# Mains power supply for tower servers, 460 W

**Who and why**
- Builders of tower servers and workstations need one internal supply per machine. It turns mains into the machine's DC rails.
- It is replaced with the machine switched off, so hot swap isn't needed.

**Business**
- 20,000 a year.
- Factory cost at most 45 US dollars, tooling included.

**Fits and mates**
- PS/2 bay: case 150 wide × 86 high × 140 mm deep, within 0.5 mm. Only mains fittings and the cable exit may project.
- Four 6-32 UNC screws through the machine's rear panel carry it. From the lower left corner, seen from outside: (6, 6), (144, 6), (144, 70), (30, 80) mm.
- IEC 60320 C14 mains inlet, 10 A, and an on/off switch at the rear.
- Plugs: one 24-way main, one 8-way processor, six drive and three SATA. The main and processor plugs reach at least 450 mm.

**Electrical targets**
- 90 to 264 V without a selector; harmonics to IEC 61000-3-2.
- The machine's power budget: 460 W in all, with up to 32 A at 12 V, 25 A at 5 V, 20 A at 3.3 V, 0.5 A at -12 V and 2 A at 5 V standby.
- Positive rails within 5% at the plugs, -12 V within 10%.
- Rides through 10 ms without mains at full load.
- Shuts down on overload and overheating.

**Environment and handling**
- Dry indoor air, 0 to 40 °C. It blows out at the rear, at most 20 K warmer than it came in.
- At most 1.8 kg with cables.
- The cables stand a 50 N pull.

**Safety (IEC 62368-1)**
- 6.4 mm creepage between mains and outputs.
- Earth pin to case: 0.1 ohm at most.
- Neither a test finger nor a 15 mm test pin reaches anything live.

**Design reasoning**

## What 460 W asks of this box

I allow for 80% efficiency. Input is then 460 / 0.8 = 575 W, and 115 W stays behind as heat.

- **Mains current:** 575 W / 90 V = 6.4 A at unity power factor, inside the inlet's 10 A.
- **Air:** 115 W / (1.2 kg/m³ × 1005 J/kgK × 15 K) = 6.4 l/s.
- **Rear screws:** about 1.7 kg at mid-depth gives 17 N × 70 mm = 1.2 N·m. Over 64 mm between upper and lower holes that is 19 N. That is a small load; what the screws need is enough thread to be tightened.

## Choices that fix the layout

| Question | Chosen | Alternative and why it loses |
|---|---|---|
| Input stage | Boost converter to a 390 V bus | Plain rectifier: at a power factor of 0.65 it draws 9.8 A at 90 V, and it needs a selector |
| Main converter | Two-switch forward, each switch clamped to the bus | One switch sees about 2 × 390 = 780 V; two allow 600 V parts |
| Fan | 80 mm, on the rear wall | 120 mm in the top: a 25 mm fan leaves 52 mm above the board, and the heat sink fins need 48 to 73.5 mm |
| Heat sinks | Two finned extrusions | Flat 6 mm plates of the same height and length: 0.0115 m² each, about a fifth of the finned area |
| Control circuits | Two small upright cards | All on the main board: the fine tracks would push it to four layers, against the cost aim |
| Cables | Soldered into the board | Sockets on the front wall: another contact in each of 44 wires, and less vent area |

## Mains on one side, outputs on the other

The board lies over the floor, with mains parts along one side and outputs along the other. The main transformer bridges them. Air enters at the front, runs along both sinks and leaves through the fan. The sinks end 13 mm before the fan, and the board is notched round it with 3 mm to spare.

The transformer has 64 : 7 : 3 turns. At 30% duty, 390 × 7/64 × 0.3 = 12.8 V and 390 × 3/64 × 0.3 = 5.5 V before rectifier drop. A saturable choke takes 3.3 V from the 5 V winding.

A 330 µF capacitor holds the bus. At 20% under its nominal value, from a ripple trough of 380 V down to 310 V, it gives ½ × 264 µF × (380² − 310²) = 6.4 J. At about 550 W that lasts 11.6 ms.

## Fins above the tall parts

The capacitor and main transformer are 45 mm tall. Each sink is therefore a slim upright with six fins that start 48 mm above the board and reach over them. The fins are 58 mm wide and 84 mm long: 6 × 2 × 54 × 84 mm = 0.054 m². At about 20 W/m²K that is 0.9 K/W, so 40 W heats a sink by 36 K.

The section is the same for both sinks, one turned end for end, so one extrusion die serves both. The primary sink is live. Its top is 3.9 mm under the cover, and an insulating film lies between. Another film lies on the main transformer's core, under the fins of both sinks, and overhangs it by 4 mm all round.

A thermistor on the secondary sink sets the fan's speed and trips the supply when the sink overheats.

## A case that can be wired open

The base is floor, front and rear wall in one. It carries fan, inlet, switch, earth stud, board and cable exit, so the supply can be wired with the cover off. The cover is top and two sides.

Both are 1 mm aluminium, 0.2 kg together. In steel they would weigh almost 0.7 kg and bring the unit to 2.1 kg. Another 0.2 mm of aluminium would add up to 0.05 kg to a unit with only 0.1 kg to spare. Plain 1 mm sheet holds only 1.3 turns of 6-32, so the threads are tapped in drawn collars 2 mm long, which hold 2.5.

Lips and flanges stop the cover's sides from going in, and ledges carry its top. The cover comes down 32 mm behind its place and slides forward until its front ears meet the front wall. Eight countersunk M3 screws hold it.

## Getting 44 wires out

The plugs are crimped on before the harness is soldered in, so the wires can't be threaded through a closed hole. The front wall has a notch open to the side. A split bushing goes round the bundle and snaps into the notch, and its rim closes the open side. A cable tie behind the bushing takes the pull.

Power wires are 16 AWG, except 18 AWG for -12 V, standby and the SATA lead. The processor plug has four 12 V wires. At 20 A each carries 5 A and drops about 5 A × 0.5 m × 13 mΩ/m = 33 mV.

## Pieces and processes at 20,000 a year

| Piece | Material | Process and what it asks |
|---|---|---|
| Base, cover | Aluminium 5754-H111, 1 mm, bare | Progressive die: one thickness and bend radius, reliefs beside flanges, coined edges |
| Heat sinks | Aluminium 6063-T6 | Extruded, sawn, drilled, tapped: 3.3 mm gaps up to 32 mm deep need a heat-sink extruder |
| Main board | FR4, 1.6 mm, two layers of 2 oz | Etched, soldered |
| Two cards | FR4, 1.6 mm, two layers | Reflowed in panels, parts on one side |
| Bushing | Flame-retardant PA6 | Moulded; snap arms freed without slides |
| Floor, sink and core insulators | Flame-retardant polycarbonate, 0.5 mm | Steel-rule die, adhesive back |
| Thermal pads | Silicone, 0.3 mm | Steel-rule die |
| Seal | PET, 0.1 mm | Steel-rule die |

Bought: semiconductors, magnetics, capacitors, headers, fan, inlet, switch, thermistor, standoffs, screws, ties and plugs.

## Order of assembly

1. Clinch six standoffs and the earth stud into the base; bolt on the earth lead; stick in the floor film.
2. Lower the fan through the notch in the rear ledge and screw it on.
3. Screw the power devices to the sinks. Stick the film on the main transformer's core. Solder sinks, cards, magnetics, capacitors and harness to the board; glue the heavy parts.
4. Lower the board in and fix it with six screws.
5. Snap in inlet and switch; wire them, the fan and the thermistor.
6. Fit the bushing and ties, then the cover; test; apply the seal.

## Verdict on each target

| Target | Verdict |
|---|---|
| Case size | Met: 150 × 86 × 140 mm; the seal adds 0.1 mm at one side and at the front |
| Rear holes, inlet, switch, plugs | Met |
| Cable reach | Met: about 500 mm |
| 460 W and rail currents | To be tested; each of two 12 V rails trips at 20 A, so 32 A must be shared; whether the machines keep each rail below 20 A is to be asked of the buyer |
| Rail voltages | To be tested; extreme cross-loads are the hardest case |
| Input range, harmonics | To be tested |
| 10 ms ride-through | 11.6 ms by sum; to be tested |
| Shutdown | To be tested |
| 0 to 40 °C, 20 K air rise | 15 K at 6.4 l/s; the fan gives 28 l/s in free air; flow in the case, and the parts' temperatures in air of 40 °C, to be tested |
| Mass | By sum 1.3 kg plus about 0.4 kg of wires, 1.7 kg in all; a steel base and cover would make it 2.1 kg. Only 0.1 kg is left for the board's small parts, such as output capacitors, which are not counted, and the wires are estimated, so a complete unit must be weighed. The threads, softer than in steel, and how far the cover bends towards the live sink are to be tested |
| 50 N pull | To be tested; the weak spot is the webs that hold the bushing's snap arms, about 0.5 mm thick at the thinnest |
| Creepage | Met by sum between the sinks: their fins are 8 mm apart, but the transformer core lies 3 mm under both, and bare it would leave 3 + 3 = 6 mm. Round the edge of the film on the core it is 3 + 4 = 7 mm from the core to either sink. All other paths to be tested |
| Earth path | To be tested on the aluminium base and cover, as their oxide insulates; the stud is used for nothing else |
| Finger and pin | Finger met: vents are 5.8 mm across corners. Pin to be tested at a slant; the live sink starts 17 mm behind the front face, but the gate transformer only 13.5 mm, beside and below the vents. If the pin touches it, the vents nearest to it must be closed |
| Cost | Not costed; two-layer boards, one sink die and soldered cables serve it |
| 20,000 a year | Served by the processes above |

Still open: the inrush thermistor, a board part that the program leaves out, stays in circuit, so a warm restart draws more current than a cold one. Its peak at 264 V must be worked out against the switch's 100 A; if it is higher, a relay must bridge the thermistor in running, so that it cools. Left as sheared, the case's edges would call for gloves at assembly. The die coins those that hands can reach, which takes an extra station.

design.py (build123d, millimetres) builds the pieces and their assembly, and ends with product, the parts list, where each made piece names the folder of its shop programs. Its other words: bodies: what moves as one, the first standing still; joins: how the copies of a body hold; joints: a tree, each at 0 in the pose drawn; holds_by: the pair that keeps a setting, or hand, or load; flexible: thin and springy; cables: drawn only; order: each copy with the way it comes from, and how far; show: about six seconds of the product at work; part_of: the larger machine; in_place: wound, tied or threaded where it sits; yearly: how many are made in a year; spec: the ratings, loads, sizes and flows of such a product; tools: tool points with their payload. Part 1 of 2:

FILE: design.py
"""The pieces are drawn in the case's frame: x from the front wall to the rear, y across, z up from the floor's underside."""
import math

from build123d import *


# Case
DEPTH, WIDTH, HEIGHT = 140, 150, 86
T, R = 1, 0.5  # sheet, inside radius of bends; the edges that the die coins are drawn sharp
RO = R + T
FRONT, REAR, SIDE = -DEPTH / 2, DEPTH / 2, WIDTH / 2
SEAT = SIDE - T - 0.1  # outer faces of the lips and flanges that the cover's sides lie on
GAP, RELIEF, NICK, TIP_R = 0.2, 2, 1.2, 1
LIPS = [(-50, 20), (0, 40), (50, 20)]  # middle, length
LIP_H = 6
LIP_END = LIPS[-1][0] + LIPS[-1][1] / 2 + RELIEF
STEP_X, STEP_L = 30, 19.5  # the cover's stepped tabs between the lips
REAR_STEP = (14.5, 33.5)  # and its ear below the rear flange
REAR_EAR_L, LAND_Z, LAND_Y, JOGGLE = 10, 21.5, 62, 30  # that ear is screwed to a land, joggled one sheet into the rear wall
LAND_END = SIDE - RO - 0.1
FLANGE_TOP = 82.5
FLANGE_W, LEDGE_W, LEDGE_L = 7, 10, 140  # side flanges and top ledge of the rear wall
FRONT_LEDGE_W, FRONT_LEDGE_L = 4.5, 130
FAN_NOTCH = 82  # the rear ledge is as narrow as the front one where the fan goes in
COVER_SLIDE = 32  # the cover comes down so far behind its place, where its ears pass the harness
COVER_L = DEPTH - 2 * (T + GAP)
EAR_Z, EAR_W = (21, 74.5), 10  # the cover's ears behind the front wall
EAR_L, EAR_Y = 9, 70
TOP_SCREWS = [(64.5, -55), (64.5, 55)]
FRONT_SCREWS = [(s * EAR_Y, z) for s in (-1, 1) for z in EAR_Z]
REAR_SCREWS = [(s * EAR_Y, LAND_Z) for s in (-1, 1)]
M3, M3_CLEAR, M3_SINK, COLLAR_H = 3, 3.8, 5, 1
ATX_HOLES = [(-69, 6), (69, 6), (69, 70), (-45, 80)]  # ATX rear face, 6-32 UNC
ATX_D, ATX_PITCH = 3.5, 0.794
VENT, VENT_PITCH, VENT_ROWS, VENT_Y, GRILLE_R = 5, 6.1, 14, 61, 36  # honeycombs
VENT_LOW = 27  # no vents below this before the mains side
FAN_Z, FAN_P, FAN_SCREW, FAN_CLEAR, FAN_SINK = HEIGHT / 2, 71.5, 4.8, 5.2, 6.4  # seat of an 80 mm fan
FAN_SCREWS = [(a * FAN_P / 2, FAN_Z + b * FAN_P / 2) for a in (-1, 1) for b in (-1, 1)]
INLET_AT, INLET_CUT = (50.5, 46), (20, 27.5)  # IEC 60320 C14
SWITCH_AT, SWITCH_CUT = (50.5, 71), (19.2, 13)
STUD_AT, STUD_D, LUG_T = (46, 19), 4, 0.75  # earth
BUSH_AT, BUSH_HOLE, THROAT = (-61, 41), 23.2, 16.4
BUSH_FLANGE, BUSH_T = 29, 1.6
BUSH_BORE, BUSH_L, BUSH_SPLIT = 18, 9, 1.2  # the bore fits the tied bundle, and no wire enters the split
BARB, BARB_W, ARM_Y, ARM_ROOT, ARM_SLIT = 0.7, 5, 10, 7.5, 1.2  # the bushing's two snap arms
SHUT_OFF = 3  # lean of the faces round them, where the mould's halves meet
SEAL_Z, SEAL_W, SEAL_L, SEAL_R, SEAL_T = 67.7, 20, 36, 2, 0.1
SEAL_WRAP = 11

# Board and what stands on it
BOARD_X, BOARD_Y, BOARD_T = (-64.5, 41, 59), (43, 71), 1.6  # front edge, fan's bay, rear edge; bay, sides
BOARD_Z, STANDOFF_D, BOARD_HOLE = 6, 4.2, 3.2
BOARD_TOP = BOARD_Z + BOARD_T
MOUNTS = [(x, y) for x in (-60, 54) for y in (-66, 66)] + [(x, -11) for x in (-60, 36.5)]
FILM_T, FILM_HOLE, FILM_RIM, SINK_RIM = 0.5, 5.5, 0.8, 1
SINK_X, SINK_L, SINK_Y, SINK_H, SPINE, SINK_LIFT = -53, 84, 28, 68.5, 6, 5
SINK_Z = BOARD_TOP + SINK_LIFT
WEB, FIN_T, FIN_PITCH, FIN_IN, FIN_OUT, FINS = 4, 1.5, 4.8, 24, 34, 6  # about 0.9 K/W a sink
DEVICE_X, DEVICE_Z, WASHERS = (-45, -25, -5, 19), 20, 1.2  # screws of the TO-247 packages; spring and plain washer together
BRIDGE_AT, SENSOR_AT = (7, 17.8), (20, 34)  # x and height of the screws of bridge and thermistor, both clear of the pads
FEET = {1: (-50.5, -25, 28), -1: (-50.5, -13.5, 28)}  # solder pins under the primary and the secondary sink
SINK_FEET = [(x, s * SINK_Y) for s in FEET for x in FEET[s]]
FOOT_D, FOOT_L, FOOT_COLLAR = 2.5, 6, 3.5
PAD_W, PAD_H, PAD_T = 19, 23, 0.3
TO247_BACK, TO247_FRONT, BRIDGE_BACK, BRIDGE_FRONT = 2.4, 2.6, 2, 1.5  # faces, from the plane of the leads
DEVICE_Y, BRIDGE_Y = SINK_Y - SPINE / 2 - PAD_T - TO247_BACK, SINK_Y + SPINE / 2 + BRIDGE_BACK
BULK_D, BULK_H = 25, 45
CORE, CORE_H, CORE_RIM = (35, 11), 45, 4  # main transformer's core, its top above the board, and the overhang of the film on it
PIN_PLAY = 0.3
HEADER_PITCH, HEADER_RISE, HEADER_PIN = 2.54, 4.04, 0.64  # right-angle pin headers: pitch, lower row above the board, square pin
CARDS = {"J5": (5, -18, 7, 40), "J6": (9, -13.5, 18.5, 46)}  # header: its columns, and the ends and top of the card that stands on it
CARD_LIFT, FAN_PLUG_AT, SENSOR_PLUG_AT = 0.5, (-9, 38.4), (-0.5, 38.4)  # both plugs go in at the supervisor card's top edge
HEADERS = {ref: [((i - (columns - 1) / 2) * HEADER_PITCH, j * HEADER_PITCH) for j in range(2) for i in range(columns)] for ref, (columns, *_) in CARDS.items()}
CARD_HOLES = {ref: [(x, HEADER_RISE + row) for x, row in pins] for ref, pins in HEADERS.items()}
PINS = {  # diameter and places of the leads, in the order of their numbers
    "TO-247": (1.3, [(-5.45, 0), (0, 0), (5.45, 0)]),
    "TO-247-2": (1.3, [(-5.45, 0), (5.45, 0)]),
    "GBU": (1.2, [(5.08 * (1.5 - k), 0) for k in range(4)]),
    "ERL35": (1.3, [(-15, 11.5), (0, 11.5)] + [(x, -11.5) for x in range(-15, 16, 5)]),
    "EE19": (0.7, [(x - 7.5, 7.5) for x in range(0, 16, 5)] + [(2.5, -7.5), (7.5, -7.5)]),
    "EE13": (0.7, [(-4, -4.5), (4, -4.5), (-4, 4.5), (4, 4.5)]),
    "Line": (0.9, [(-6, -5), (-6, 5), (6, -5), (6, 5)]),
    "Boost": (1.0, [(8, 6), (-8, 6)]),
    "Group": (2.2, [(x, y) for x in (-9, 6, 14) for y in (7.5, -7.5)]),
    "Filter": (2.0, [(0, 5), (0, -5)]),
    "Bead": (1.6, [(-4, 0), (4, 0)]),
    "Snap-in": (1.7, [(5, 0), (-5, 0)]),
    "Foot": (2.0, [(0, 0)]),
    **{ref: (0.7, [(x, -HEADER_PITCH / 2 - row) for x, row in pins]) for ref, pins in HEADERS.items()},
}
LARGE = {  # reference: leads, x, y, turn
    **{ref: ("TO-247", x, DEVICE_Y, 0) for ref, x in (("Q1", DEVICE_X[3]), ("Q2", DEVICE_X[0]), ("Q3", DEVICE_X[1]))},
    **{f"D{3 + k}": ("TO-247", x, -DEVICE_Y, 180) for k, x in enumerate(DEVICE_X)},
    "D1": ("GBU", BRIDGE_AT[0], BRIDGE_Y, 180), "D2": ("TO-247-2", DEVICE_X[2], DEVICE_Y, 0), "C5": ("Snap-in", -41.5, 52.5, 0),
    "T1": ("ERL35", -24, 0, 0), "T2": ("EE19", 11, 0, 0), "T3": ("EE13", -50, 10.5, 0),
    "L1": ("Line", 31.5, 59, 90), "L2": ("Line", 5.5, 59, 90), "L3": ("Boost", -18, 50.5, -90),
    "L4": ("Group", -12, -43, 0), "L5": ("Filter", 22.5, -40, 0), "L6": ("Bead", 8, -15, 0),
    "J5": ("J5", -35, 36.5, 0), "J6": ("J6", 35, -66, 180),  # the supervisor card's sockets lie behind the end of the fins
    **{f"H{11 + k}": ("Foot", x, y, 0) for k, (x, y) in enumerate(SINK_FEET)},
}
MAINS_HOLES = [(47.5, 62.5), (50, 53)]  # live, neutral

# Harness: k return, v +12 V for the processors, y +12 V for the rest, r +5 V, o +3.3 V, b -12 V, p standby, g on, w power good
WIRE_D, THIN_D = 2.4, 2.1  # 16 AWG; 18 AWG for signals, the SATA lead and the mains
COLOURS = dict(k="black", v="#e0c020", y="#e0c020", r="#d01c30", o="#ee6a3c", b="#1f6fe0", p="#4a2a6a", g="#3fae4f", w="#9a9ca4")
FIELD = ["pb", "kkkkkk", "kkkrrrr", "kkkrrrr", " kkkyyy", " kkk yy", "   vvvv", "    ooo", "   gwoo"]  # the wires' holes in the board
FIELD_AT, FIELD_PITCH, WIRE_DRILL = (-62, -31.8), 3.6, 1.7
WIRE_HOLES = [(c, FIELD_AT[0] + i * FIELD_PITCH, FIELD_AT[1] - j * FIELD_PITCH) for j, row in enumerate(FIELD) for i, c in enumerate(row) if c != " "]
TRUNK = [(7.8, "kbpgkwookkrrkykrkykyy"), (5.4, "krkokrkvkokrvk"), (3, "kvrokvrk"), (0, "y")]  # rings of wires in the bushing
MINIFIT, DRIVE_PITCH, SATA_PITCH = 4.2, 5.08, 1.27  # ATX main and processor plugs, drive plugs, SATA power
PLUG_L, PLUG_X, BIGHT = 20, -235, 66  # the drive and SATA plugs lie in a row, with 150 of lead from one to the next
TIE_X, GRIP_X = -85, FRONT + BUSH_L + 4.5  # the tie outside; the one inside, which bears on the bushing and takes a pull

STAND = Location((0, -HEIGHT / 2, SIDE), (-90, 0, 0))
ON_Z = (Align.CENTER, Align.CENTER, Align.MIN)
FRONT_FACE, REAR_FACE = Plane.YZ.offset(FRONT), Plane.YZ.offset(REAR)


def honeycomb(rows):
    """Middles of the vent holes, as y and z."""
    return [((i + j % 2 / 2) * VENT_PITCH, FAN_Z + (j + (1 - rows % 2) / 2) * VENT_PITCH * math.sin(math.radians(60)))
            for j in range(-(rows // 2), rows - rows // 2) for i in range(-11, 11)]


FRONT_VENTS = [(y, z) for y, z in honeycomb(VENT_ROWS)
               if abs(y) <= VENT_Y and (y < 0 or z > VENT_LOW) and math.dist((y, z), BUSH_AT) > BUSH_FLANGE / 2 + VENT]
REAR_VENTS = [p for p in honeycomb(VENT_ROWS + 1) if math.dist(p, (0, FAN_Z)) < GRILLE_R]


def flange(at, out, rise, width, reach):
    """A bend and its leg; "at" is the middle of the outer corner."""
    with BuildPart() as leg:
        with BuildSketch(Plane.XZ):
            with Locations((-RO, RO)):
                Circle(RO)
                Circle(R, mode=Mode.SUBTRACT)
                Rectangle(RO, RO, align=(Align.MIN, Align.MAX), mode=Mode.INTERSECT)
            with Locations((0, RO)):
                Rectangle(T, reach - RO, align=(Align.MAX, Align.MIN))
        extrude(amount=width / 2, both=True)
        fillet(leg.edges().filter_by(Axis.X).group_by(Axis.Z)[-1], TIP_R)
    return Plane(at, out, rise).location * leg.part


def collar(d):
    """The metal drawn up round a tapped hole."""
    Cylinder((d + T) / 2, T + COLLAR_H, align=ON_Z)
    Cylinder(d / 2, T + COLLAR_H, align=ON_Z, mode=Mode.SUBTRACT)


JOGGLE_RUN, JOGGLE_SKEW = T / math.tan(math.radians(JOGGLE)), T * math.tan(math.radians(JOGGLE / 2))
LAND_ROOT = LAND_Y - T


def land():
    """The tongue of the rear wall, on the +y side, that a rear ear of the cover lies on."""
    outside = [(REAR, LAND_Y + JOGGLE_SKEW), (REAR - T, LAND_Y + JOGGLE_SKEW + JOGGLE_RUN)]
    inside = [(REAR - 2 * T, LAND_Y + JOGGLE_RUN), (REAR - T, LAND_Y)]
    with BuildPart() as tongue:
        with BuildSketch(Plane.XY.offset(LAND_Z)) as section:
            Polygon((REAR, LAND_ROOT), *outside, (REAR - T, LAND_END), (REAR - 2 * T, LAND_END), *inside, (REAR - T, LAND_ROOT), align=None)
            for corner, radius in zip(outside + inside, (RO, R, RO, R)):
                fillet(section.vertices().sort_by_distance(corner)[0], radius)
        extrude(amount=EAR_W / 2, both=True)
        fillet(tongue.edges().filter_by(Axis.X).group_by(Axis.Y)[-1], R)
    return tongue.part


def make_base():
    with BuildPart() as vent:
        with BuildSketch(Plane.YZ):
            RegularPolygon(VENT / 2, 6, major_radius=False, rotation=30)
        extrude(amount=2 * T, both=True)
    with BuildPart() as base:
        with BuildSketch():
            Rectangle(DEPTH - 2 * RO, WIDTH)
            with Locations((0, -SIDE), (0, SIDE)):
                with Locations((-LIP_END, 0)):
                    Rectangle(DEPTH, 2 * (SIDE - SEAT), align=(Align.MIN, Align.CENTER), mode=Mode.SUBTRACT)
                for x, length in LIPS:
                    with Locations((x, 0)):
                        Rectangle(length, 2 * (SIDE - SEAT + RO), mode=Mode.SUBTRACT)
                        with GridLocations(length + RELIEF, 0, 2, 1):
                            SlotCenterToCenter(2 * (SIDE - SEAT + RO), RELIEF, rotation=90, mode=Mode.SUBTRACT)
            with Locations(*MOUNTS):
                Circle(STANDOFF_D / 2, mode=Mode.SUBTRACT)
        extrude(amount=T)
        add(flange((FRONT, 0, 0), (-1, 0, 0), (0, 0, 1), WIDTH, HEIGHT))
        add(flange((REAR, 0, 0), (1, 0, 0), (0, 0, 1), 2 * SEAT, HEIGHT - T - RO))

        with BuildSketch(FRONT_FACE):
            with Locations(BUSH_AT):
                Circle(BUSH_HOLE / 2)
                Rectangle(BUSH_HOLE, THROAT, align=(Align.MAX, Align.CENTER))
            with Locations((0, HEIGHT - T - RO)):
                Rectangle(FRONT_LEDGE_L, HEIGHT, align=(Align.CENTER, Align.MIN))
            with Locations((0, HEIGHT)), GridLocations(FRONT_LEDGE_L + RELIEF, 0, 2, 1):
                SlotCenterToCenter(2 * (T + RO), RELIEF, rotation=90)
        extrude(amount=T, mode=Mode.SUBTRACT)
        add(flange((FRONT, 0, HEIGHT - T), (0, 0, 1), (1, 0, 0), FRONT_LEDGE_L, FRONT_LEDGE_W))

        with BuildSketch(REAR_FACE):
            for at, size in ((INLET_AT, INLET_CUT), (SWITCH_AT, SWITCH_CUT)):
                with Locations(at):
                    RectangleRounded(*size, R)
            with Locations(STUD_AT):
                Circle(STUD_D / 2)
            for z, edge in ((REAR_STEP[1], SEAT - RO), (FLANGE_TOP, LEDGE_L / 2)):
                with Locations((-SIDE, z), (SIDE, z)):
                    Rectangle(2 * (SIDE - edge), HEIGHT, align=(Align.CENTER, Align.MIN))
            with Locations((-SIDE, sum(REAR_STEP) / 2), (SIDE, sum(REAR_STEP) / 2)):
                Rectangle(2 * (REAR_EAR_L + GAP), REAR_STEP[1] - REAR_STEP[0])
            with Locations((-SIDE, LAND_Z), (SIDE, LAND_Z)):
                Rectangle(2 * (SIDE - LAND_ROOT), EAR_W)
                with GridLocations(0, EAR_W + RELIEF, 1, 2):
                    SlotCenterToCenter(2 * (SIDE - LAND_ROOT), RELIEF)
        extrude(amount=-T, mode=Mode.SUBTRACT)
        add([land(), land().mirror(Plane.XZ)])

        add(flange((REAR, 0, HEIGHT - T), (0, 0, 1), (-1, 0, 0), LEDGE_L, LEDGE_W))
        with BuildSketch(Plane.XY.offset(HEIGHT)):
            with Locations((REAR - FRONT_LEDGE_W, 0)):
                RectangleRounded(LEDGE_W, FAN_NOTCH, R, align=(Align.MAX, Align.CENTER))
        extrude(amount=-2 * T, mode=Mode.SUBTRACT)
        for s in (-1, 1):
            add(flange((REAR, s * SEAT, (REAR_STEP[1] + FLANGE_TOP) / 2), (0, s, 0), (-1, 0, 0), FLANGE_TOP - REAR_STEP[1], FLANGE_W))
            for x, length in LIPS:
                add(flange((x, s * SEAT, 0), (0, s, 0), (0, 0, 1), length, LIP_H))

        with Locations(*[Location((REAR, y, z), (0, -90, 0)) for y, z in ATX_HOLES]):
            collar(ATX_D)
        with Locations(*[Location((x, y, HEIGHT - T), (180, 0, 0)) for x, y in TOP_SCREWS],
                       *[Location((REAR - T, y, z), (0, -90, 0)) for y, z in REAR_SCREWS]):
            collar(M3)
        with Locations(*[Location((FRONT, y, z), (0, -90, 0)) for y, z in FRONT_SCREWS]):
            CounterSinkHole(M3_CLEAR / 2, M3_SINK / 2, T, 90)
        with Locations(*[Location((REAR, y, z), (0, 90, 0)) for y, z in FAN_SCREWS]):
            CounterSinkHole(FAN_CLEAR / 2, FAN_SINK / 2, T, 90)
        with Locations(*[(FRONT, y, z) for y, z in FRONT_VENTS], *[(REAR, y, z) for y, z in REAR_VENTS]):
            add(vent.part, mode=Mode.SUBTRACT)
    return base.part


def make_cover():
    rear_z, rear_w = sum(REAR_STEP) / 2, REAR_STEP[1] - REAR_STEP[0] - 2 * GAP
    with BuildPart() as cover:
        with BuildSketch(Plane.XY.offset(HEIGHT)):
            Rectangle(COVER_L, WIDTH - 2 * RO)
        extrude(amount=-T)
        with Locations(*[(x, y, HEIGHT) for x, y in TOP_SCREWS]):
            CounterSinkHole(M3_CLEAR / 2, M3_SINK / 2, T, 90)
        for s in (-1, 1):
            add(flange((0, s * SIDE, HEIGHT), (0, s, 0), (0, 0, -1), COVER_L, HEIGHT - T - GAP))
            with BuildSketch(Plane.XZ.offset(-s * SIDE)):
                with Locations((-STEP_X, GAP), (STEP_X, GAP)):
                    RectangleRounded(STEP_L, LIP_H, R, align=(Align.CENTER, Align.MIN))
            extrude(amount=s * T)
            with BuildSketch(Plane.XZ.offset(-s * SIDE)):
                with Locations(*[(FRONT + T, z) for z in EAR_Z]):
                    Rectangle(2 * RO, EAR_W)
                    with GridLocations(0, EAR_W + RELIEF, 1, 2):
                        SlotOverall(2 * (RO + R), RELIEF)
                with Locations((REAR, rear_z)):
                    Rectangle(2 * RO, rear_w)
                    with GridLocations(0, rear_w + NICK, 1, 2):
                        SlotOverall(2 * (RO + R), NICK)
            extrude(amount=s * T, mode=Mode.SUBTRACT)
            for z in EAR_Z:
                add(flange((FRONT + T, s * SIDE, z), (-1, 0, 0), (0, -s, 0), EAR_W, EAR_L))
            add(flange((REAR, s * SIDE, rear_z), (1, 0, 0), (0, -s, 0), rear_w, REAR_EAR_L))
        with Locations(*[Location((REAR, y, z), (0, 90, 0)) for y, z in REAR_SCREWS]):
            CounterSinkHole(M3_CLEAR / 2, M3_SINK / 2, T, 90)
        with Locations(*[Location((FRONT + T, y, z), (0, 90, 0)) for y, z in FRONT_SCREWS]):
            collar(M3)
    return cover.part


def make_bushing():
    """A split ring about z; its flange lies under z = 0, and its neck fills the wall's throat toward -x."""
    ring, tip, edge = BUSH_HOLE / 2 - 0.1, BUSH_HOLE / 2 + BARB, SIDE + BUSH_AT[0]
    with BuildPart() as bushing:
        with BuildSketch(Plane.XZ):  # the barbs' arms point back at the wall, so that a pull presses them against it
            Polygon((0, T + 0.1), (tip, T + 0.1), (tip - 0.05, T + 0.6), (ring - 0.2, ARM_ROOT - 2), (0, ARM_ROOT - 2), align=None)
        revolve(axis=Axis.Z)
        Box(BARB_W + ARM_SLIT, BUSH_FLANGE, BUSH_L, align=ON_Z, mode=Mode.INTERSECT)
        with BuildSketch(Plane.XZ):
            Polygon((0, 0), (ring, 0), (ring - 0.1, BUSH_L), (0, BUSH_L), align=None)
        revolve(axis=Axis.Z)
        with BuildSketch():
            Circle(BUSH_FLANGE / 2)
            with Locations((-edge / 2, 0)):
                RectangleRounded(edge, THROAT + 2, TIP_R)
            with Locations((-edge, 0)):
                Rectangle(BUSH_FLANGE, BUSH_FLANGE, align=(Align.MAX, Align.CENTER), mode=Mode.SUBTRACT)
        extrude(amount=-BUSH_T)
        with BuildSketch():
            Rectangle(edge, THROAT - GAP, align=(Align.MAX, Align.CENTER))
            Rectangle(edge - T, THROAT - GAP - 2 * T, align=(Align.MAX, Align.CENTER), mode=Mode.SUBTRACT)
        extrude(amount=T)
        with BuildSketch(Plane.XY.offset(T - GAP)):  # room for the arms to give
            Rectangle(BARB_W + ARM_SLIT, 2 * ARM_Y)
        extrude(amount=BUSH_L, taper=-SHUT_OFF, mode=Mode.SUBTRACT)
        add(arm_windows(), mode=Mode.SUBTRACT)
        with BuildSketch(Plane.XZ):  # the bore, with a lead-in for the wires
            Polygon((0, -BUSH_T), (BUSH_BORE / 2 + 0.4, -BUSH_T), (BUSH_BORE / 2, -BUSH_T + 0.4), (BUSH_BORE / 2 + 0.1, BUSH_L), (0, BUSH_L), align=None)
        revolve(axis=Axis.Z, mode=Mode.SUBTRACT)
        with BuildSketch(Plane.YZ):  # the split springs open to take the wires
            with Locations((0, -BUSH_T)):
                Trapezoid(BUSH_SPLIT, BUSH_L + BUSH_T, 90.6, align=(Align.CENTER, Align.MIN))
        extrude(amount=BUSH_FLANGE, mode=Mode.SUBTRACT)
    return bushing.part


def arm_windows():
    """The slits beside each arm and the room under its tip, open through the flange."""
    slit, lean = (BARB_W + ARM_SLIT) / 2, math.tan(math.radians(SHUT_OFF))
    with BuildPart() as windows:
        for top, width, places in ((ARM_ROOT, ARM_SLIT + 2 * lean * (BUSH_T + ARM_ROOT), (-slit, slit)), (T + 0.1, 2 * slit, (0,))):
            with BuildSketch(Plane.XY.offset(-BUSH_T)):
                with Locations(*[(x, ARM_Y - GAP) for x in places]):
                    Rectangle(width, BUSH_HOLE / 2 + BARB + 0.5 - ARM_Y, align=(Align.CENTER, Align.MIN))
                mirror(about=Plane.XZ)
            extrude(amount=BUSH_T + top, taper=SHUT_OFF)
    return windows.part

def make_seal():
    """Lies on z = 0 and wraps down round the edge at x = 0."""
    with BuildPart() as seal:
        with BuildSketch(Plane.XZ):
            with Locations((-SEAL_T, SEAL_T)):
                RectangleRounded(2 * SEAL_L, 2 * SEAL_L, 2 * SEAL_T, align=(Align.MIN, Align.MAX))
            RectangleRounded(2 * SEAL_L, 2 * SEAL_L, SEAL_T, align=(Align.MIN, Align.MAX), mode=Mode.SUBTRACT)
            with Locations((SEAL_L, -SEAL_WRAP)):
                Rectangle(2 * SEAL_L, 2 * SEAL_L, align=(Align.MAX, Align.MIN), mode=Mode.INTERSECT)
        extrude(amount=SEAL_W / 2, both=True)
        fillet(seal.edges().filter_by(Axis.Z).group_by(Axis.X)[-1] + seal.edges().filter_by(Axis.X).group_by(Axis.Z)[0], SEAL_R)
    return seal.part

def board_outline():
    with BuildSketch() as outline:
        with Locations((BOARD_X[0], 0)):
            Rectangle(BOARD_X[2] - BOARD_X[0], 2 * BOARD_Y[1], align=(Align.MIN, Align.CENTER))
        with Locations((BOARD_X[1], 0)):
            Rectangle(DEPTH, 2 * BOARD_Y[0], align=(Align.MIN, Align.CENTER), mode=Mode.SUBTRACT)
        fillet(outline.vertices(), TIP_R)
    return outline.sketch


def make_insulator():
    with BuildPart() as insulator:
        with BuildSketch():
            add(board_outline())
            offset(amount=FILM_RIM)
            with Locations(*MOUNTS):
                Circle(FILM_HOLE / 2, mode=Mode.SUBTRACT)
        extrude(amount=FILM_T)
    return insulator.part


def make_sink_insulator():
    """Lies on the primary sink, which is live, under the cover."""
    with BuildPart() as insulator:
        with BuildSketch():
            with Locations((SINK_X + SINK_L / 2, (FIN_OUT - FIN_IN) / 2)):
                RectangleRounded(SINK_L + 2 * SINK_RIM, FIN_IN + FIN_OUT + 2 * SINK_RIM, TIP_R)
        extrude(amount=FILM_T)
    return insulator.part


def make_core_insulator():
    """Lies on the main transformer's core, under the fins of both sinks."""
    with BuildPart() as insulator:
        with BuildSketch():
            RectangleRounded(CORE[0] + 2 * CORE_RIM, CORE[1] + 2 * CORE_RIM, TIP_R)
        extrude(amount=FILM_T)
    return insulator.part


def make_board():
    with BuildPart() as board:
        with BuildSketch():
            add(board_outline())
            with Locations(*MOUNTS):
                Circle(BOARD_HOLE / 2, mode=Mode.SUBTRACT)
            for kind, x, y, turn in LARGE.values():
                with Locations(Location((x, y), turn)), Locations(*PINS[kind][1]):
                    Circle((PINS[kind][0] + PIN_PLAY) / 2, mode=Mode.SUBTRACT)
            with Locations(*MAINS_HOLES, *[hole[1:] for hole in WIRE_HOLES]):
                Circle(WIRE_DRILL / 2, mode=Mode.SUBTRACT)
        extrude(amount=BOARD_T)
    return board.part


def card_outline(header):
    """About the middle of its header, with the main board's top at y = 0."""
    columns, left, right, top = CARDS[header]
    with BuildSketch() as outline:
        with Locations((left, CARD_LIFT)):
            RectangleRounded(right - left, top - CARD_LIFT, TIP_R, align=Align.MIN)
    return outline.sketch


def card(header):
    with BuildPart() as board:
        with BuildSketch():
            add(card_outline(header))
            with Locations(*CARD_HOLES[header]):
                Circle((PINS[header][0] + PIN_PLAY) / 2, mode=Mode.SUBTRACT)
        extrude(amount=BOARD_T)
    return board.part


def make_control_card():
    return card("J5")


def make_supervisor_card():
    return card("J6")


SINK_SCREWS = {s: [(x, DEVICE_Z) for x in DEVICE_X] + [at] for s, at in ((1, BRIDGE_AT), (-1, SENSOR_AT))}


def sink_section(side):
    """The longer fins point outward."""
    root = SINK_H - FIN_T - (FINS - 1) * FIN_PITCH
    with BuildSketch() as section:
        Rectangle(SPINE, root + FIN_T, align=(Align.CENTER, Align.MIN))
        Rectangle(WEB, SINK_H, align=(Align.CENTER, Align.MIN))
        with Locations(*[(side * (FIN_OUT - FIN_IN) / 2, root + k * FIN_PITCH) for k in range(FINS)]):
            Rectangle(FIN_IN + FIN_OUT, FIN_T, align=(Align.CENTER, Align.MIN))
        fillet(section.vertices(), 0.7)
    return section.sketch


def heat_sink(side):
    with BuildPart() as sink:
        with BuildSketch(Plane.YZ.offset(SINK_X)):
            add(sink_section(side))
        extrude(amount=SINK_L)
        with Locations(*[Location((x, 0, z - SINK_LIFT), (90, 0, 0)) for x, z in SINK_SCREWS[side]]):
            Hole(M3 / 2, SPINE)
        with Locations(*[(x, 0, 0) for x in FEET[side]]):
            Hole(FOOT_D / 2, FOOT_L + 1)
    return sink.part


def make_primary_sink():
    return heat_sink(1)


def make_secondary_sink():
    return heat_sink(-1)


def make_thermal_pad():
    with BuildPart() as pad:
        with BuildSketch():
            with Locations((0, SINK_LIFT - DEVICE_Z)):
                RectangleRounded(PAD_W, PAD_H, TIP_R, align=(Align.CENTER, Align.MIN))
            Circle(BOARD_HOLE / 2, mode=Mode.SUBTRACT)
        extrude(amount=PAD_T)
    return pad.part


# Bought parts on the board
# z = 0 is the board's top; windings and flat leads are drawn as plain solids
def leads(kind, top):
    with Locations(*[(x, y, -BOARD_T - 1.5) for x, y in PINS[kind][1]]):
        Cylinder(PINS[kind][0] / 2, top + BOARD_T + 1.5, align=ON_Z)


def make_package(kind, width, screw, top, shoulder, back, front):
    """The leads' shoulders end above the board."""
    bottom = screw - 14.8
    with BuildPart() as package:
        with BuildSketch(Plane.XZ.offset(-back)):
            with Locations((0, bottom)):
                Rectangle(width, screw + top - bottom, align=(Align.CENTER, Align.MIN))
            with Locations((0, screw)):
                Circle(1.75, mode=Mode.SUBTRACT)
        extrude(amount=back + front)
        leads(kind, bottom)
        with Locations(*[(x, y, bottom - shoulder) for x, y in PINS[kind][1]]):
            Box(2.2, 0.6, shoulder, align=ON_Z)
    return package.part


def make_bulk_capacitor():
    with BuildPart() as capacitor:
        Cylinder(BULK_D / 2, BULK_H, align=ON_Z)
        fillet(capacitor.edges().filter_by(GeomType.CIRCLE), TIP_R)
        leads("Snap-in", 0)
    return capacitor.part


def make_header(ref):
    """Its body lies against the card's face at y = 0."""
    with BuildPart() as header:
        Box(CARDS[ref][0] * HEADER_PITCH, 2 * HEADER_PITCH, HEADER_PITCH, align=(Align.CENTER, Align.MAX, Align.MIN))
        for (x, y), (_, z) in zip(PINS[ref][1], CARD_HOLES[ref]):
            with Locations((x, y - HEADER_PIN / 2, z + HEADER_PIN / 2)):
                Box(HEADER_PIN, HEADER_PIN, z + BOARD_T + 1.5, align=(Align.CENTER, Align.MIN, Align.MAX))
                Box(HEADER_PIN, BOARD_T + 1.5 - y, HEADER_PIN, align=(Align.CENTER, Align.MIN, Align.MAX))
    return header.part


def make_sink_pin():
    with BuildPart() as pin:
        Cylinder(FOOT_D / 2 + 0.02, SINK_LIFT + FOOT_L, align=ON_Z)  # knurled
        Cylinder(FOOT_COLLAR / 2, SINK_LIFT, align=ON_Z)
        leads("Foot", 0)
    return pin.part


def make_transformer(kind, width, height, core, coil, foot):
    with BuildPart() as transformer:
        Box(*foot, 3, align=ON_Z)
        with Locations((0, 0, 3)):
            Box(width, core, height - 3, align=ON_Z)
        with Locations((0, 0, 3 + core / 2)):
            Cylinder(coil / 2, height - 3 - core, align=ON_Z)
        leads(kind, 0)
    return transformer.part


def make_choke(kind, outer, bore, width):
    """A wound toroid that stands on a header, its axis along y."""
    with BuildPart() as choke:
        with BuildSketch(Plane.XZ):
            with Locations((0, 1 + outer / 2)):
                Circle(outer / 2)
                Circle(bore / 2, mode=Mode.SUBTRACT)
        extrude(amount=width / 2, both=True)
        fillet(choke.edges().filter_by(GeomType.CIRCLE), min(outer - bore, 2 * width) / 5)
        Box(max(0.85 * outer, 2 * max(x for x, y in PINS[kind][1]) + 3), width, 1.6, align=ON_Z)
        leads(kind, 0)
    return choke.part


# Fasteners
def make_pan_screw(length):
    """With its captive washers, which lie on z = 0."""
    with BuildPart() as screw:
        Cylinder(2.75, WASHERS + 2, align=ON_Z)
        fillet(screw.edges().group_by(Axis.Z)[-1], 1.2)
        Cylinder(3, 0.5, align=ON_Z)
        with Locations((0, 0, WASHERS - length)):
            Cylinder(M3 / 2, length, align=ON_Z)
        with Locations((0, 0, WASHERS + 2)), PolarLocations(0, 2, angular_range=180):
            Box(3, 0.7, 2.8, mode=Mode.SUBTRACT)
    return screw.part


def make_flat_screw(d, head, length):
    with BuildPart() as screw:
        with BuildSketch(Plane.XZ):
            Polygon((0, 0), (0, -length), (d / 2, -length), (d / 2, (d - head) / 2), (head / 2, 0), align=None)
        revolve(axis=Axis.Z)
        with PolarLocations(0, 2, angular_range=180):
            Box(0.8 * d, 0.22 * d, d, mode=Mode.SUBTRACT)
    return screw.part


def make_sleeve(outer, length, bore=0):
    with BuildPart() as sleeve:
        Cylinder(outer / 2, length, align=ON_Z)
        if bore:
            Hole(bore / 2)
    return sleeve.part


def make_nut():
    with BuildPart() as nut:
        with BuildSketch():
            RegularPolygon(3.5, 6, major_radius=False)
            Circle(STUD_D / 2, mode=Mode.SUBTRACT)
        extrude(amount=3.2)
    return nut.part


def make_lug(hole):
    with BuildPart() as lug:
        with BuildSketch():
            Circle(4)
            Rectangle(7, 2.8, align=(Align.MIN, Align.CENTER))
            Circle(hole / 2, mode=Mode.SUBTRACT)
        extrude(amount=LUG_T)
        with BuildSketch(Plane.YZ.offset(6.2)):
            with Locations((0, 1.65)):
                Circle(1.65)
                Circle(0.9, mode=Mode.SUBTRACT)
        extrude(amount=4.8)
    return lug.part


def make_tie(bundle, width, strap, head):
    """Drawn round a bundle along y; the head lies at -x, -z."""
    r = bundle / 2
    with BuildPart() as tie:
        with Locations((-r, 0, 0)):
            Box(0.7 * head, head, head, align=(Align.MAX, Align.CENTER, Align.MAX))
        fillet(tie.edges().filter_by(Axis.X), head / 5)
        with BuildSketch(Plane.XZ):
            Circle(r + strap)
        extrude(amount=width / 2, both=True)
        with Locations(Rotation(90, 0, 0)):
            Cylinder(r, head, mode=Mode.SUBTRACT)
    return tie.part


# Fan 80 x 80 x 25: its outlet face lies on z = 0
FAN_S, FAN_T, FAN_FLANGE, FAN_BORE, FAN_HUB, FAN_ARM, FAN_BLADES = 80, 25, 4, 76.4, 35, 3, 7


def make_fan_frame():
    with BuildPart() as frame:
        with BuildSketch(Plane.XY, Plane.XY.offset(FAN_T - FAN_FLANGE)):
            RectangleRounded(FAN_S, FAN_S, 3.5)
        extrude(amount=FAN_FLANGE)
        Cylinder(FAN_S / 2 - 0.2, FAN_T, align=ON_Z)
        Hole(FAN_BORE / 2)
        Cylinder(FAN_HUB / 2, FAN_ARM, align=ON_Z)
        with PolarLocations(0, 2, angular_range=180):
            Box(FAN_BORE + 1, 4.2, FAN_ARM, align=ON_Z)
        with GridLocations(FAN_P, FAN_P, 2, 2):
            Hole(2.15)
    return frame.part


def make_fan_rotor():
    low, high, tip = FAN_ARM + 0.4, FAN_T - 0.5, FAN_BORE / 2 - 1
    with BuildPart() as blade:
        for r, lean in ((FAN_HUB / 2 - 0.6, 48), (tip + 2, 28)):
            c, s = math.cos(math.radians(lean)), math.sin(math.radians(lean))
            half = 0.45 * (high - low) / s
            with BuildSketch(Plane((r, 0, (low + high) / 2), (0, c, s), (1, 0, 0))):
                with BuildLine():
                    ThreePointArc((-half, 0), (0, half * 0.14 + 1), (half, 0))
                    ThreePointArc((half, 0), (0, half * 0.14), (-half, 0))
                make_face()
        loft()
        with Locations((0, 0, low)):
            Cylinder(tip, high - low, align=ON_Z, mode=Mode.INTERSECT)
    with BuildPart() as rotor:
        with Locations((0, 0, low)):
            Cylinder(FAN_HUB / 2, high - low, align=ON_Z)
        fillet(rotor.edges().group_by(Axis.Z)[-1], 1.4)
        with PolarLocations(0, FAN_BLADES):
            add(blade.part)
    return rotor.part


# Inlet and switch: their rims lie on z = 0
INLET_TABS, INLET_BACK = [(-7, -2), (7, -2), (0, 2)], 24  # live, neutral, earth
SWITCH_TABS, SWITCH_BACK, ROCKER_TILT = [(0, 0), (7, 0)], 20, 10


def make_inlet():
    h, w = INLET_CUT
    with BuildPart() as inlet:
        with BuildSketch():
            RectangleRounded(31, 24, 2)
        extrude(amount=3)
        with BuildSketch():
            RectangleRounded(w - 0.4, h - 0.4, 2.3)
        extrude(amount=-17)
        with BuildSketch(Plane.XY.offset(3)):  # C14 recess
            Polygon((-12.2, -8.2), (12.2, -8.2), (12.2, 3.3), (7.3, 8.2), (-7.3, 8.2), (-12.2, 3.3), align=None)
        extrude(amount=-18, mode=Mode.SUBTRACT)
        for (x, y), length in zip(INLET_TABS, (13, 13, 16)):  # earth makes first
            with Locations((x, y, -15)):
                Box(2, 4, length, align=ON_Z)
            with Locations((x, y, -INLET_BACK)):
                Box(0.8, 6.3, 8, align=ON_Z)
        with BuildSketch(Plane.XZ):  # snaps
            Polygon((w / 2 - 0.5, -T - 0.1), (w / 2 + 1, -T - 0.1), (w / 2 - 0.5, -T - 7), align=None)
            mirror(about=Plane.YZ)
        extrude(amount=4, both=True)
    return inlet.part


def make_switch_housing():
    l, w = SWITCH_CUT
    with BuildPart() as housing:
        with BuildSketch():
            RectangleRounded(21, 15, 1)
        extrude(amount=2)
        with Locations((0, 0, -12.5)):
            Box(l - 0.3, w - 0.3, 12.5, align=ON_Z)
        with BuildSketch(Plane.XZ):  # snaps
            Polygon((l / 2 - 0.2, -0.8), (l / 2 + 0.55, -2.9), (l / 2 - 0.2, -8), align=None)
            mirror(about=Plane.YZ)
        extrude(amount=2.9, both=True)
        with Locations((0, 0, -4.6)):
            Box(l - 2.3, w - 1.7, 10, align=ON_Z, mode=Mode.SUBTRACT)
        with Locations(Location((0, 0, 1), (90, 0, 0))):
            Cylinder(0.65, w - 0.8, mode=Mode.SUBTRACT)
        with Locations(*[(x, y, -SWITCH_BACK) for x, y in SWITCH_TABS]):
            Box(0.8, 4.8, 7.5, align=ON_Z)
    return housing.part


def make_switch_rocker():
    l, w = SWITCH_CUT
    r = l / 2 - 1.3
    top = 1.3 + r * math.tan(math.radians(ROCKER_TILT))
    with BuildPart() as rocker:
        with BuildSketch(Plane.XZ):
            Circle(r)
            Polygon((0, 1.3), (-r, top), (-r, -2), (r, -2), (r, top), align=None, mode=Mode.INTERSECT)
        extrude(amount=w / 2 - 1, both=True)
        with Locations(Rotation(90, 0, 0)):
            Cylinder(0.6, w - 0.9)
    return rocker.part


# Plugs: the wires enter at x = 0, the mouth faces -x
# Their crimped contacts and the keys of their cavities are left off
def contacts(count, pitch, rows=1):
    """In the order of their numbers: the first is at the lower right, seen from the wires' side."""
    return [(((count - 1) / 2 - i) * pitch, (j + 0.5) * MINIFIT + 0.8) for j in range(rows) for i in range(count)]


def make_minifit(count):
    with BuildPart() as plug:
        with Locations((-PLUG_L / 4, 0)):
            Box(PLUG_L / 2, count * MINIFIT + 1.2, 2 * MINIFIT + 1.6, align=ON_Z)
        with BuildSketch(Plane.YZ):
            with Locations(*contacts(count, MINIFIT, 2)):
                Rectangle(3.6, 3.6)
        extrude(amount=-PLUG_L)
        with BuildSketch(Plane.YZ.offset(-PLUG_L)):
            with Locations(*contacts(count, MINIFIT, 2)):
                Rectangle(2.4, 2.4)
        extrude(amount=PLUG_L / 2, mode=Mode.SUBTRACT)
        with BuildSketch(Plane.XZ):  # latch
            with Locations((0, 2 * MINIFIT + 1.6)):
                Polygon((-1, 3.5), (-17, 3.5), (-15, 1), (-14, 1), (-14, 2.3), (-9, 2.3), (-9, 0), (-7.5, 0), (-7.5, 2.3), (-1, 2.3), align=None)
        extrude(amount=2.5, both=True)
    return plug.part


def make_drive_plug():
    with BuildPart() as plug:
        with BuildSketch(Plane.YZ):
            Polygon((-10.5, 0), (10.5, 0), (10.5, 4.5), (9, 6), (-9, 6), (-10.5, 4.5), align=None)
        extrude(amount=-PLUG_L)
        with BuildSketch(Plane.YZ.offset(-PLUG_L)):
            with Locations(*contacts(4, DRIVE_PITCH)):
                Circle(1.5)
        extrude(amount=PLUG_L / 2, mode=Mode.SUBTRACT)
    return plug.part


def make_sata_plug():
    with BuildPart() as plug:
        with Locations((-PLUG_L / 2, 0)):
            Box(PLUG_L, 23.6, 5.8, align=ON_Z)
        with BuildSketch(Plane.YZ.offset(-PLUG_L)):
            Polygon((-10.4, 2.3), (9.1, 2.3), (9.1, 1.1), (10.4, 1.1), (10.4, 3.6), (-10.4, 3.6), align=None)
        extrude(amount=5.5, mode=Mode.SUBTRACT)
    return plug.part


# Wiring, in the product's frame
def point(x, y, z):
    return (STAND * Pos(x, y, z)).position


def way(x, y, z):
    return point(x, y, z) - point(0, 0, 0)


def strand(path, radius, angle):
    """Places and directions of one wire of a bundle that follows the path."""
    path, across, places = [Vector(p) for p in path], Vector(0, 1, 0), []
    for k, p in enumerate(path):
        ahead = (path[min(k + 1, len(path) - 1)] - path[max(k - 1, 0)]).normalized()
        across = (across - ahead * across.dot(ahead)).normalized()
        places.append((p + (across * math.cos(angle) + across.cross(ahead) * math.sin(angle)) * radius, ahead))
    return places


def cable(d, colour, places):
    return {"d": d, "finish": f"{colour} plastic", "through": [["case", list(p), list(Vector(ahead).normalized())] for p, ahead in places]}


TRUNK_PATH = [point(x, *BUSH_AT) for x in (-108, TIE_X, FRONT, GRIP_X + 3)] + [point(-46, -56, 35), point(-47, -50, 23), point(-51, -49, 16)]
LEADS = {  # colours by contact, the contacts, the lead's way from the trunk, its plugs on the floor
    "main": ("ookrkrkwpyyoobkgkkk rrrk", contacts(12, MINIFIT, 2),
             [(-130, -3, 136), (-146, 4, 132), (-142, 17, 128), (-121, 13, 132), (-105, 22, 138), (-96, 42, 141), (-97, 59, 132), (-106, 68, 105), (-116, 62, 55), (-140, 48, 14),
              (-195, 45, 12), (-250, 38, 12), (-275, 0, 12)], [(-310, -20)]),
    "processor": ("kkkkvvvv", contacts(4, MINIFIT, 2),
                  [(-125, -3, 127), (-131, 6, 117), (-118, 11, 114), (-102, 17, 117), (-90, 28, 112), (-79, 43, 104), (-71, 60, 90), (-78, 75, 74), (-104, 76, 44), (-140, 82, 10),
                   (-200, 80, 7), (-258, 85, 7), (-280, 145, 7)], [(-310, 185)]),
    "drive 1": ("ykkr", contacts(4, DRIVE_PITCH),
                [(-127, 3, 126), (-126, 18, 108), (-108, 33, 101), (-97, 48, 102), (-86, 54, 102), (-74, 55, 97), (-68, 68, 78), (-86, 76, 52), (-112, 85, 20), (-150, 106, 6)],
                [(PLUG_X, y) for y in (110, 140, 170)]),
    "drive 2": ("ykkr", contacts(4, DRIVE_PITCH),
                [(-122, -7, 122), (-116, -2, 100), (-98, 14, 96), (-89, 30, 99), (-78, 43, 92), (-80, 62, 88), (-97, 62, 92), (-114, 40, 68), (-140, -12, 10), (-158, -68, 6), (-185, -86, 6)],
                [(PLUG_X, y) for y in (-90, -120, -150)]),
    "sata": ("okrky", contacts(5, 3 * SATA_PITCH),
             [(-127, -10, 128), (-131, -23, 105), (-119, -37, 87), (-109, -46, 85), (-97, -47, 85), (-86, -38, 85), (-86, -26, 85), (-99, -17, 80), (-118, -6, 55), (-142, 3, 10), (-180, 14, 6)],
             [(PLUG_X, y) for y in (8, -22, -52)]),
}


def harness():
    """Each wire from its hole in the board through the bushing to its contact, and on from plug to plug."""
    slots = [(c, r, -2 * math.pi * k / len(ring)) for r, ring in TRUNK for k, c in enumerate(ring)]
    holes, wires = list(WIRE_HOLES), []
    for name, (colours, seats, path, plugs) in LEADS.items():
        lead = sorted(((c, seat) for c, seat in zip(colours, seats) if c != " "), key=lambda wire: wire[0] not in "bgp")  # signals in the core
        for k, (c, (dy, z)) in enumerate(lead):
            slots.remove(slot := next(s for s in slots if s[0] == c))
            holes.remove(hole := next(h for h in holes if h[0] == c))
            d = THIN_D if c in "bgpw" or name == "sata" else WIRE_D
            ends = [Vector(x, y + dy, z) for x, y in plugs]
            inside = [(p, -ahead) for p, ahead in reversed(strand(TRUNK_PATH, *slot[1:])[:-1])]
            outside = strand(path, 0.6 * WIRE_D * math.sqrt(k + 0.5), 2.4 * k)
            wires.append(cable(d, COLOURS[c], [(point(*hole[1:], BOARD_TOP), way(0, 0, 1)), *inside, *outside, (ends[0], (-1, 0, 0))]))
            for a, b in zip(ends, ends[1:]):
                across = b - a
                out, turn, back = [a + across * share + (reach, 0, 3 + k * WIRE_D) for share, reach in ((0.1, BIGHT - 12), (0.5, BIGHT), (0.9, BIGHT - 12))]
                wires.append(cable(d, COLOURS[c], [(a, (1, 0, 0)), (out, (1, 0, 0)), (turn, across), (back, (-1, 0, 0)), (b, (-1, 0, 0))]))
    return wires


def on_board(ref):
    kind, x, y, turn = LARGE[ref]
    return STAND * Location((x, y, BOARD_TOP), (0, 0, turn))


def facing(at, z_dir, x_dir=None):
    return STAND * Plane(origin=at, x_dir=x_dir, z_dir=z_dir).location


def round_lead(lead, k):
    """A tie's place at the k-th point of a lead."""
    p, ahead = strand(LEADS[lead][2], 0, 0)[k]
    return Plane(p, z_dir=ahead).location * Rotation(90, 0, 0)


FAN = facing((REAR - T, 0, FAN_Z), (-1, 0, 0), (0, 0, 1))
INLET = facing((REAR, *INLET_AT), (1, 0, 0), (0, 0, 1))
SWITCH = facing((REAR, *SWITCH_AT), (1, 0, 0), (0, 1, 0))
STUD = facing((REAR, *STUD_AT), (-1, 0, 0), (0, 1, 0))
LUG = STUD * Pos(0, 0, T + 0.8)
MOSFETS, RECTIFIERS = ["Q2", "Q3", "Q1"], ["D3", "D4", "D5", "D6"]  # the first two rectifiers share the 12 V
DEVICES = ["Q2", "Q3", "D2", "Q1", *RECTIFIERS]
CONTROL, SUPERVISOR = [on_board(ref) * Location((0, BOARD_T, 0), (90, 0, 0)) for ref in CARDS]
SENSOR = facing((SENSOR_AT[0], -SINK_Y - SPINE / 2, BOARD_TOP + SENSOR_AT[1]), (0, -1, 0), (1, 0, 0))

def inner_wires():
    """Live through the switch, neutral, earth, and two leads each of the fan and the thermistor."""
    # They end in sleeved receptacles on the tabs and in plugs in the supervisor card's two sockets, which are left off
    live, neutral, earth = [(INLET * Pos(x, y, -INLET_BACK)).position for x, y in INLET_TABS]
    pole, throw = [(SWITCH * Pos(x, y, -SWITCH_BACK)).position for x, y in SWITCH_TABS]
    live_in, neutral_in = [point(x, y, BOARD_TOP) for x, y in MAINS_HOLES]
    fan_in, sensor_in = [{s: (SUPERVISOR * Pos(x + s * 1.25, y, BOARD_T + 2)).position for s in (-1, 1)} for x, y in (FAN_PLUG_AT, SENSOR_PLUG_AT)]
    out, down = way(-1, 0, 0), way(0, 0, -1)
    return [
        cable(THIN_D, "brown", [(live, out), (point(37, 52, 55), -down), (pole, -out)]),
        cable(THIN_D, "brown", [(throw, out), (point(39, 65, 58), down), (point(45, 64, 33), way(1, -1, -4)), (live_in, down)]),
        cable(THIN_D, "blue", [(neutral, out), (point(40, 58, 44), down), (point(46, 57, 27), way(1, 0, -1)), (neutral_in, down)]),
        cable(THIN_D, "#7fb52a", [(earth, out), (point(40, 45, 37), down), (point(56, 59, 28), way(1, 1, 0)), ((LUG * Pos(11, 0, 1.65)).position, way(0, -1, 0))]),
        *[cable(0.9, "black", [((SENSOR * Pos(11, s * 0.45, 1.65)).position, -out), (point(37 - s * 0.6, -48, 60), way(0, -1, 1)), (sensor_in[s] - 22 * down, down), (sensor_in[s], down)])
          for s in (-1, 1)],
        *[cable(1.4, colour, [((FAN * Pos(s * 0.7, -FAN_S / 2, 0.7)).position, way(0, -1, 0)), (point(56, -54 - s, 64), way(-2, -1, 2)), (fan_in[s] - 20 * down, down), (fan_in[s], down)])
          for s, colour in ((1, "black"), (-1, "red"))],
    ]


if __name__ == "__main__":
    standoff, sink_pin, pad = make_sleeve(STANDOFF_D, BOARD_Z, M3), make_sink_pin(), make_thermal_pad()
    short_screw, sink_screw = make_pan_screw(8), make_pan_screw(12)
    case_screw, fan_screw = make_flat_screw(M3, M3_SINK, 4), make_flat_screw(FAN_SCREW, FAN_SINK, 10)
    to247, to247_2 = [make_package(kind, 15.9, DEVICE_Z, 6.2, 4.5, TO247_BACK, TO247_FRONT) for kind in ("TO-247", "TO-247-2")]
    line_choke, drive_plug, sata_plug = make_choke("Line", 22, 8, 14), make_drive_plug(), make_sata_plug()

    assembly = Compound(children=[
        STAND * make_base(),  # Base-1
        STAND * make_cover(),  # Cover-1
        facing((FRONT, *BUSH_AT), (1, 0, 0), (0, 1, 0)) * make_bushing(),  # Bushing-1
        facing((FRONT, -SIDE, SEAL_Z), (0, -1, 0), (1, 0, 0)) * make_seal(),  # Seal-1
        STAND * Pos(0, 0, T) * make_insulator(),  # Insulator-1
        STAND * Pos(0, 0, BOARD_Z) * make_board(),  # Board-1
        CONTROL * make_control_card(),  # Control card-1
        SUPERVISOR * make_supervisor_card(),  # Supervisor card-1
        on_board("J5") * make_header("J5"),  # Control header-1
        on_board("J6") * make_header("J6"),  # Supervisor header-1
        STAND * Pos(0, SINK_Y, SINK_Z) * make_primary_sink(),  # Primary sink-1
        STAND * Pos(0, -SINK_Y, SINK_Z) * make_secondary_sink(),  # Secondary sink-1
        STAND * Pos(0, SINK_Y, SINK_Z + SINK_H) * make_sink_insulator(),  # Sink insulator-1
        *[on_board(ref) * Location((0, TO247_BACK + PAD_T, DEVICE_Z), (90, 0, 0)) * pad for ref in DEVICES],  # Thermal pad
        *[on_board(ref) * to247 for ref in MOSFETS],  # MOSFET
        *[on_board(ref) * to247 for ref in RECTIFIERS[:2]],  # 12 V rectifier
        *[on_board(ref) * to247 for ref in RECTIFIERS[2:]],  # Rectifier
        on_board("D2") * to247_2,  # Boost diode-1
        on_board("D1") * make_package("GBU", 22, BRIDGE_AT[1], 3.8, 2.3, BRIDGE_BACK, BRIDGE_FRONT),  # Bridge-1
        on_board("C5") * make_bulk_capacitor(),  # Bulk capacitor-1
        on_board("T1") * make_transformer("ERL35", CORE[0], CORE_H, CORE[1], 26, (37, 28)),  # Main transformer-1
        on_board("T1") * Pos(0, 0, CORE_H) * make_core_insulator(),  # Core insulator-1
        on_board("T2") * make_transformer("EE19", 19, 20, 5, 13, (19, 19)),  # Standby transformer-1
        on_board("T3") * make_transformer("EE13", 13, 15, 6, 10, (13, 13)),  # Gate transformer-1
        *[on_board(ref) * line_choke for ref in ("L1", "L2")],  # Line choke
        on_board("L3") * make_choke("Boost", 34, 10, 17),  # Boost choke-1
        on_board("L4") * make_choke("Group", 38, 12, 20),  # Output choke-1
        on_board("L5") * make_choke("Filter", 26, 9, 14),  # Filter choke-1
        on_board("L6") * make_choke("Bead", 13, 4, 7),  # Saturable choke-1
        *[on_board(ref) * Location((0, -TO247_FRONT, DEVICE_Z), (90, 0, 0)) * sink_screw for ref in DEVICES],  # Sink screw
        on_board("D1") * Location((0, -BRIDGE_FRONT, BRIDGE_AT[1]), (90, 0, 0)) * sink_screw,  # Sink screw-9
        SENSOR * make_lug(BOARD_HOLE),  # Thermistor-1
        SENSOR * Pos(0, 0, LUG_T) * short_screw,  # Thermistor screw-1
        *[STAND * Pos(x, y, BOARD_TOP) * sink_pin for x, y in SINK_FEET],  # Sink pin
        *[STAND * Pos(x, y, 0) * standoff for x, y in MOUNTS],  # Standoff
        *[STAND * Pos(x, y, BOARD_TOP) * short_screw for x, y in MOUNTS],  # Board screw
        FAN * make_fan_frame(),  # Fan frame-1
        FAN * make_fan_rotor(),  # Fan rotor-1
        *[facing((REAR, y, z), (1, 0, 0)) * fan_screw for y, z in FAN_SCREWS],  # Fan screw
        INLET * make_inlet(),  # Inlet-1
        SWITCH * make_switch_housing(),  # Switch housing-1
        SWITCH * Location((0, 0, 1), (0, -ROCKER_TILT, 0)) * make_switch_rocker(),  # Switch rocker-1
        STUD * make_sleeve(STUD_D, 8),  # Earth stud-1
        STUD * Pos(0, 0, T) * make_sleeve(8, 0.8, 4.3),  # Toothed washer-1
        LUG * make_lug(4.3),  # Earth lug-1
        LUG * Pos(0, 0, LUG_T) * make_nut(),  # Earth nut-1
        *[facing((FRONT, y, z), (-1, 0, 0)) * case_screw for y, z in FRONT_SCREWS],  # Case screw
        *[STAND * Pos(x, y, HEIGHT) * case_screw for x, y in TOP_SCREWS],  # Case screw
        *[facing((REAR, y, z), (1, 0, 0)) * case_screw for y, z in REAR_SCREWS],  # Case screw
        facing((TIE_X, *BUSH_AT), (0, -1, 0), (0, 0, 1)) * make_tie(BUSH_BORE, 3.6, 1.2, 6.2),  # Harness tie-1
        facing((GRIP_X, *BUSH_AT), (0, 0, -1), (0, -1, 0)) * make_tie(BUSH_BORE, 4.8, 1.3, 8),  # Strain relief tie-1
        round_lead("processor", 3) * make_tie(10, 2.5, 1, 4.7),  # Processor lead tie-1
        round_lead("drive 2", 3) * make_tie(7.6, 2.5, 1, 4.7),  # Drive lead tie-1
        Pos(*LEADS["main"][3][0]) * make_minifit(12),  # Main plug-1
        Pos(*LEADS["processor"][3][0]) * make_minifit(4),  # Processor plug-1
        *[Pos(*at) * drive_plug for at in LEADS["drive 1"][3] + LEADS["drive 2"][3]],  # Drive plug
        *[Pos(*at) * sata_plug for at in LEADS["sata"][3]],  # SATA plug
    ])


def copies(name, first, last):
    return [f"{name}-{k}" for k in range(first, last + 1)]


def put(names, direction, travel):
    return {"put": names, "from": list(way(*direction)), "travel": travel}


def bought(name, finish, material, grams, **more):
    return {"bought": name, "finish": finish, "material": material, "grams": grams, **more}


def thread(d, pitch, head, length):
    return [{"male": True, "d": d, "pitch": pitch, "from": [0, 0, (d - head) / 2], "to": [0, 0, -length]}]


def pan_screw(length):
    return bought(f"pan head screw M3 x {length}, cross recess, with captive spring and plain washers", "zinc steel", "steel", 0.5 + length / 25,
                  threads=thread(M3, 0.5, M3, length - WASHERS))


UP, DOWN, AHEAD, BACK, PRIMARY, SECONDARY = (0, 0, 1), (0, 0, -1), (-1, 0, 0), (1, 0, 0), (0, 1, 0), (0, -1, 0)
SEMICONDUCTORS = [*copies("MOSFET", 1, 3), "Boost diode-1", *copies("12 V rectifier", 1, 2), *copies("Rectifier", 1, 2), "Bridge-1"]
MAGNETICS = ["Main transformer-1", "Standby transformer-1", "Gate transformer-1", *copies("Line choke", 1, 2), "Boost choke-1", "Output choke-1", "Filter choke-1", "Saturable choke-1"]
SINK_PINS = copies("Sink pin", 1, 6)
FAN_NAME = "axial fan 80 x 80 x 25, 12 V 5 W, 4700 rpm, 102 m3/h, 100 Pa, ball bearings"
SWITCH_NAME = "snap-in mains rocker switch, 1-pole, 250 V 10 A, inrush 100 A, for a hole of 19.2 x 13"

product = {
    "name": "460 W server power supply, PS/2 size",
    "yearly": 20000,
    "pieces": {
        "Base": {"folder": "base", "material": "aluminium 5754-H111", "finish": "aluminium"},
        "Cover": {"folder": "cover", "material": "aluminium 5754-H111", "finish": "aluminium"},
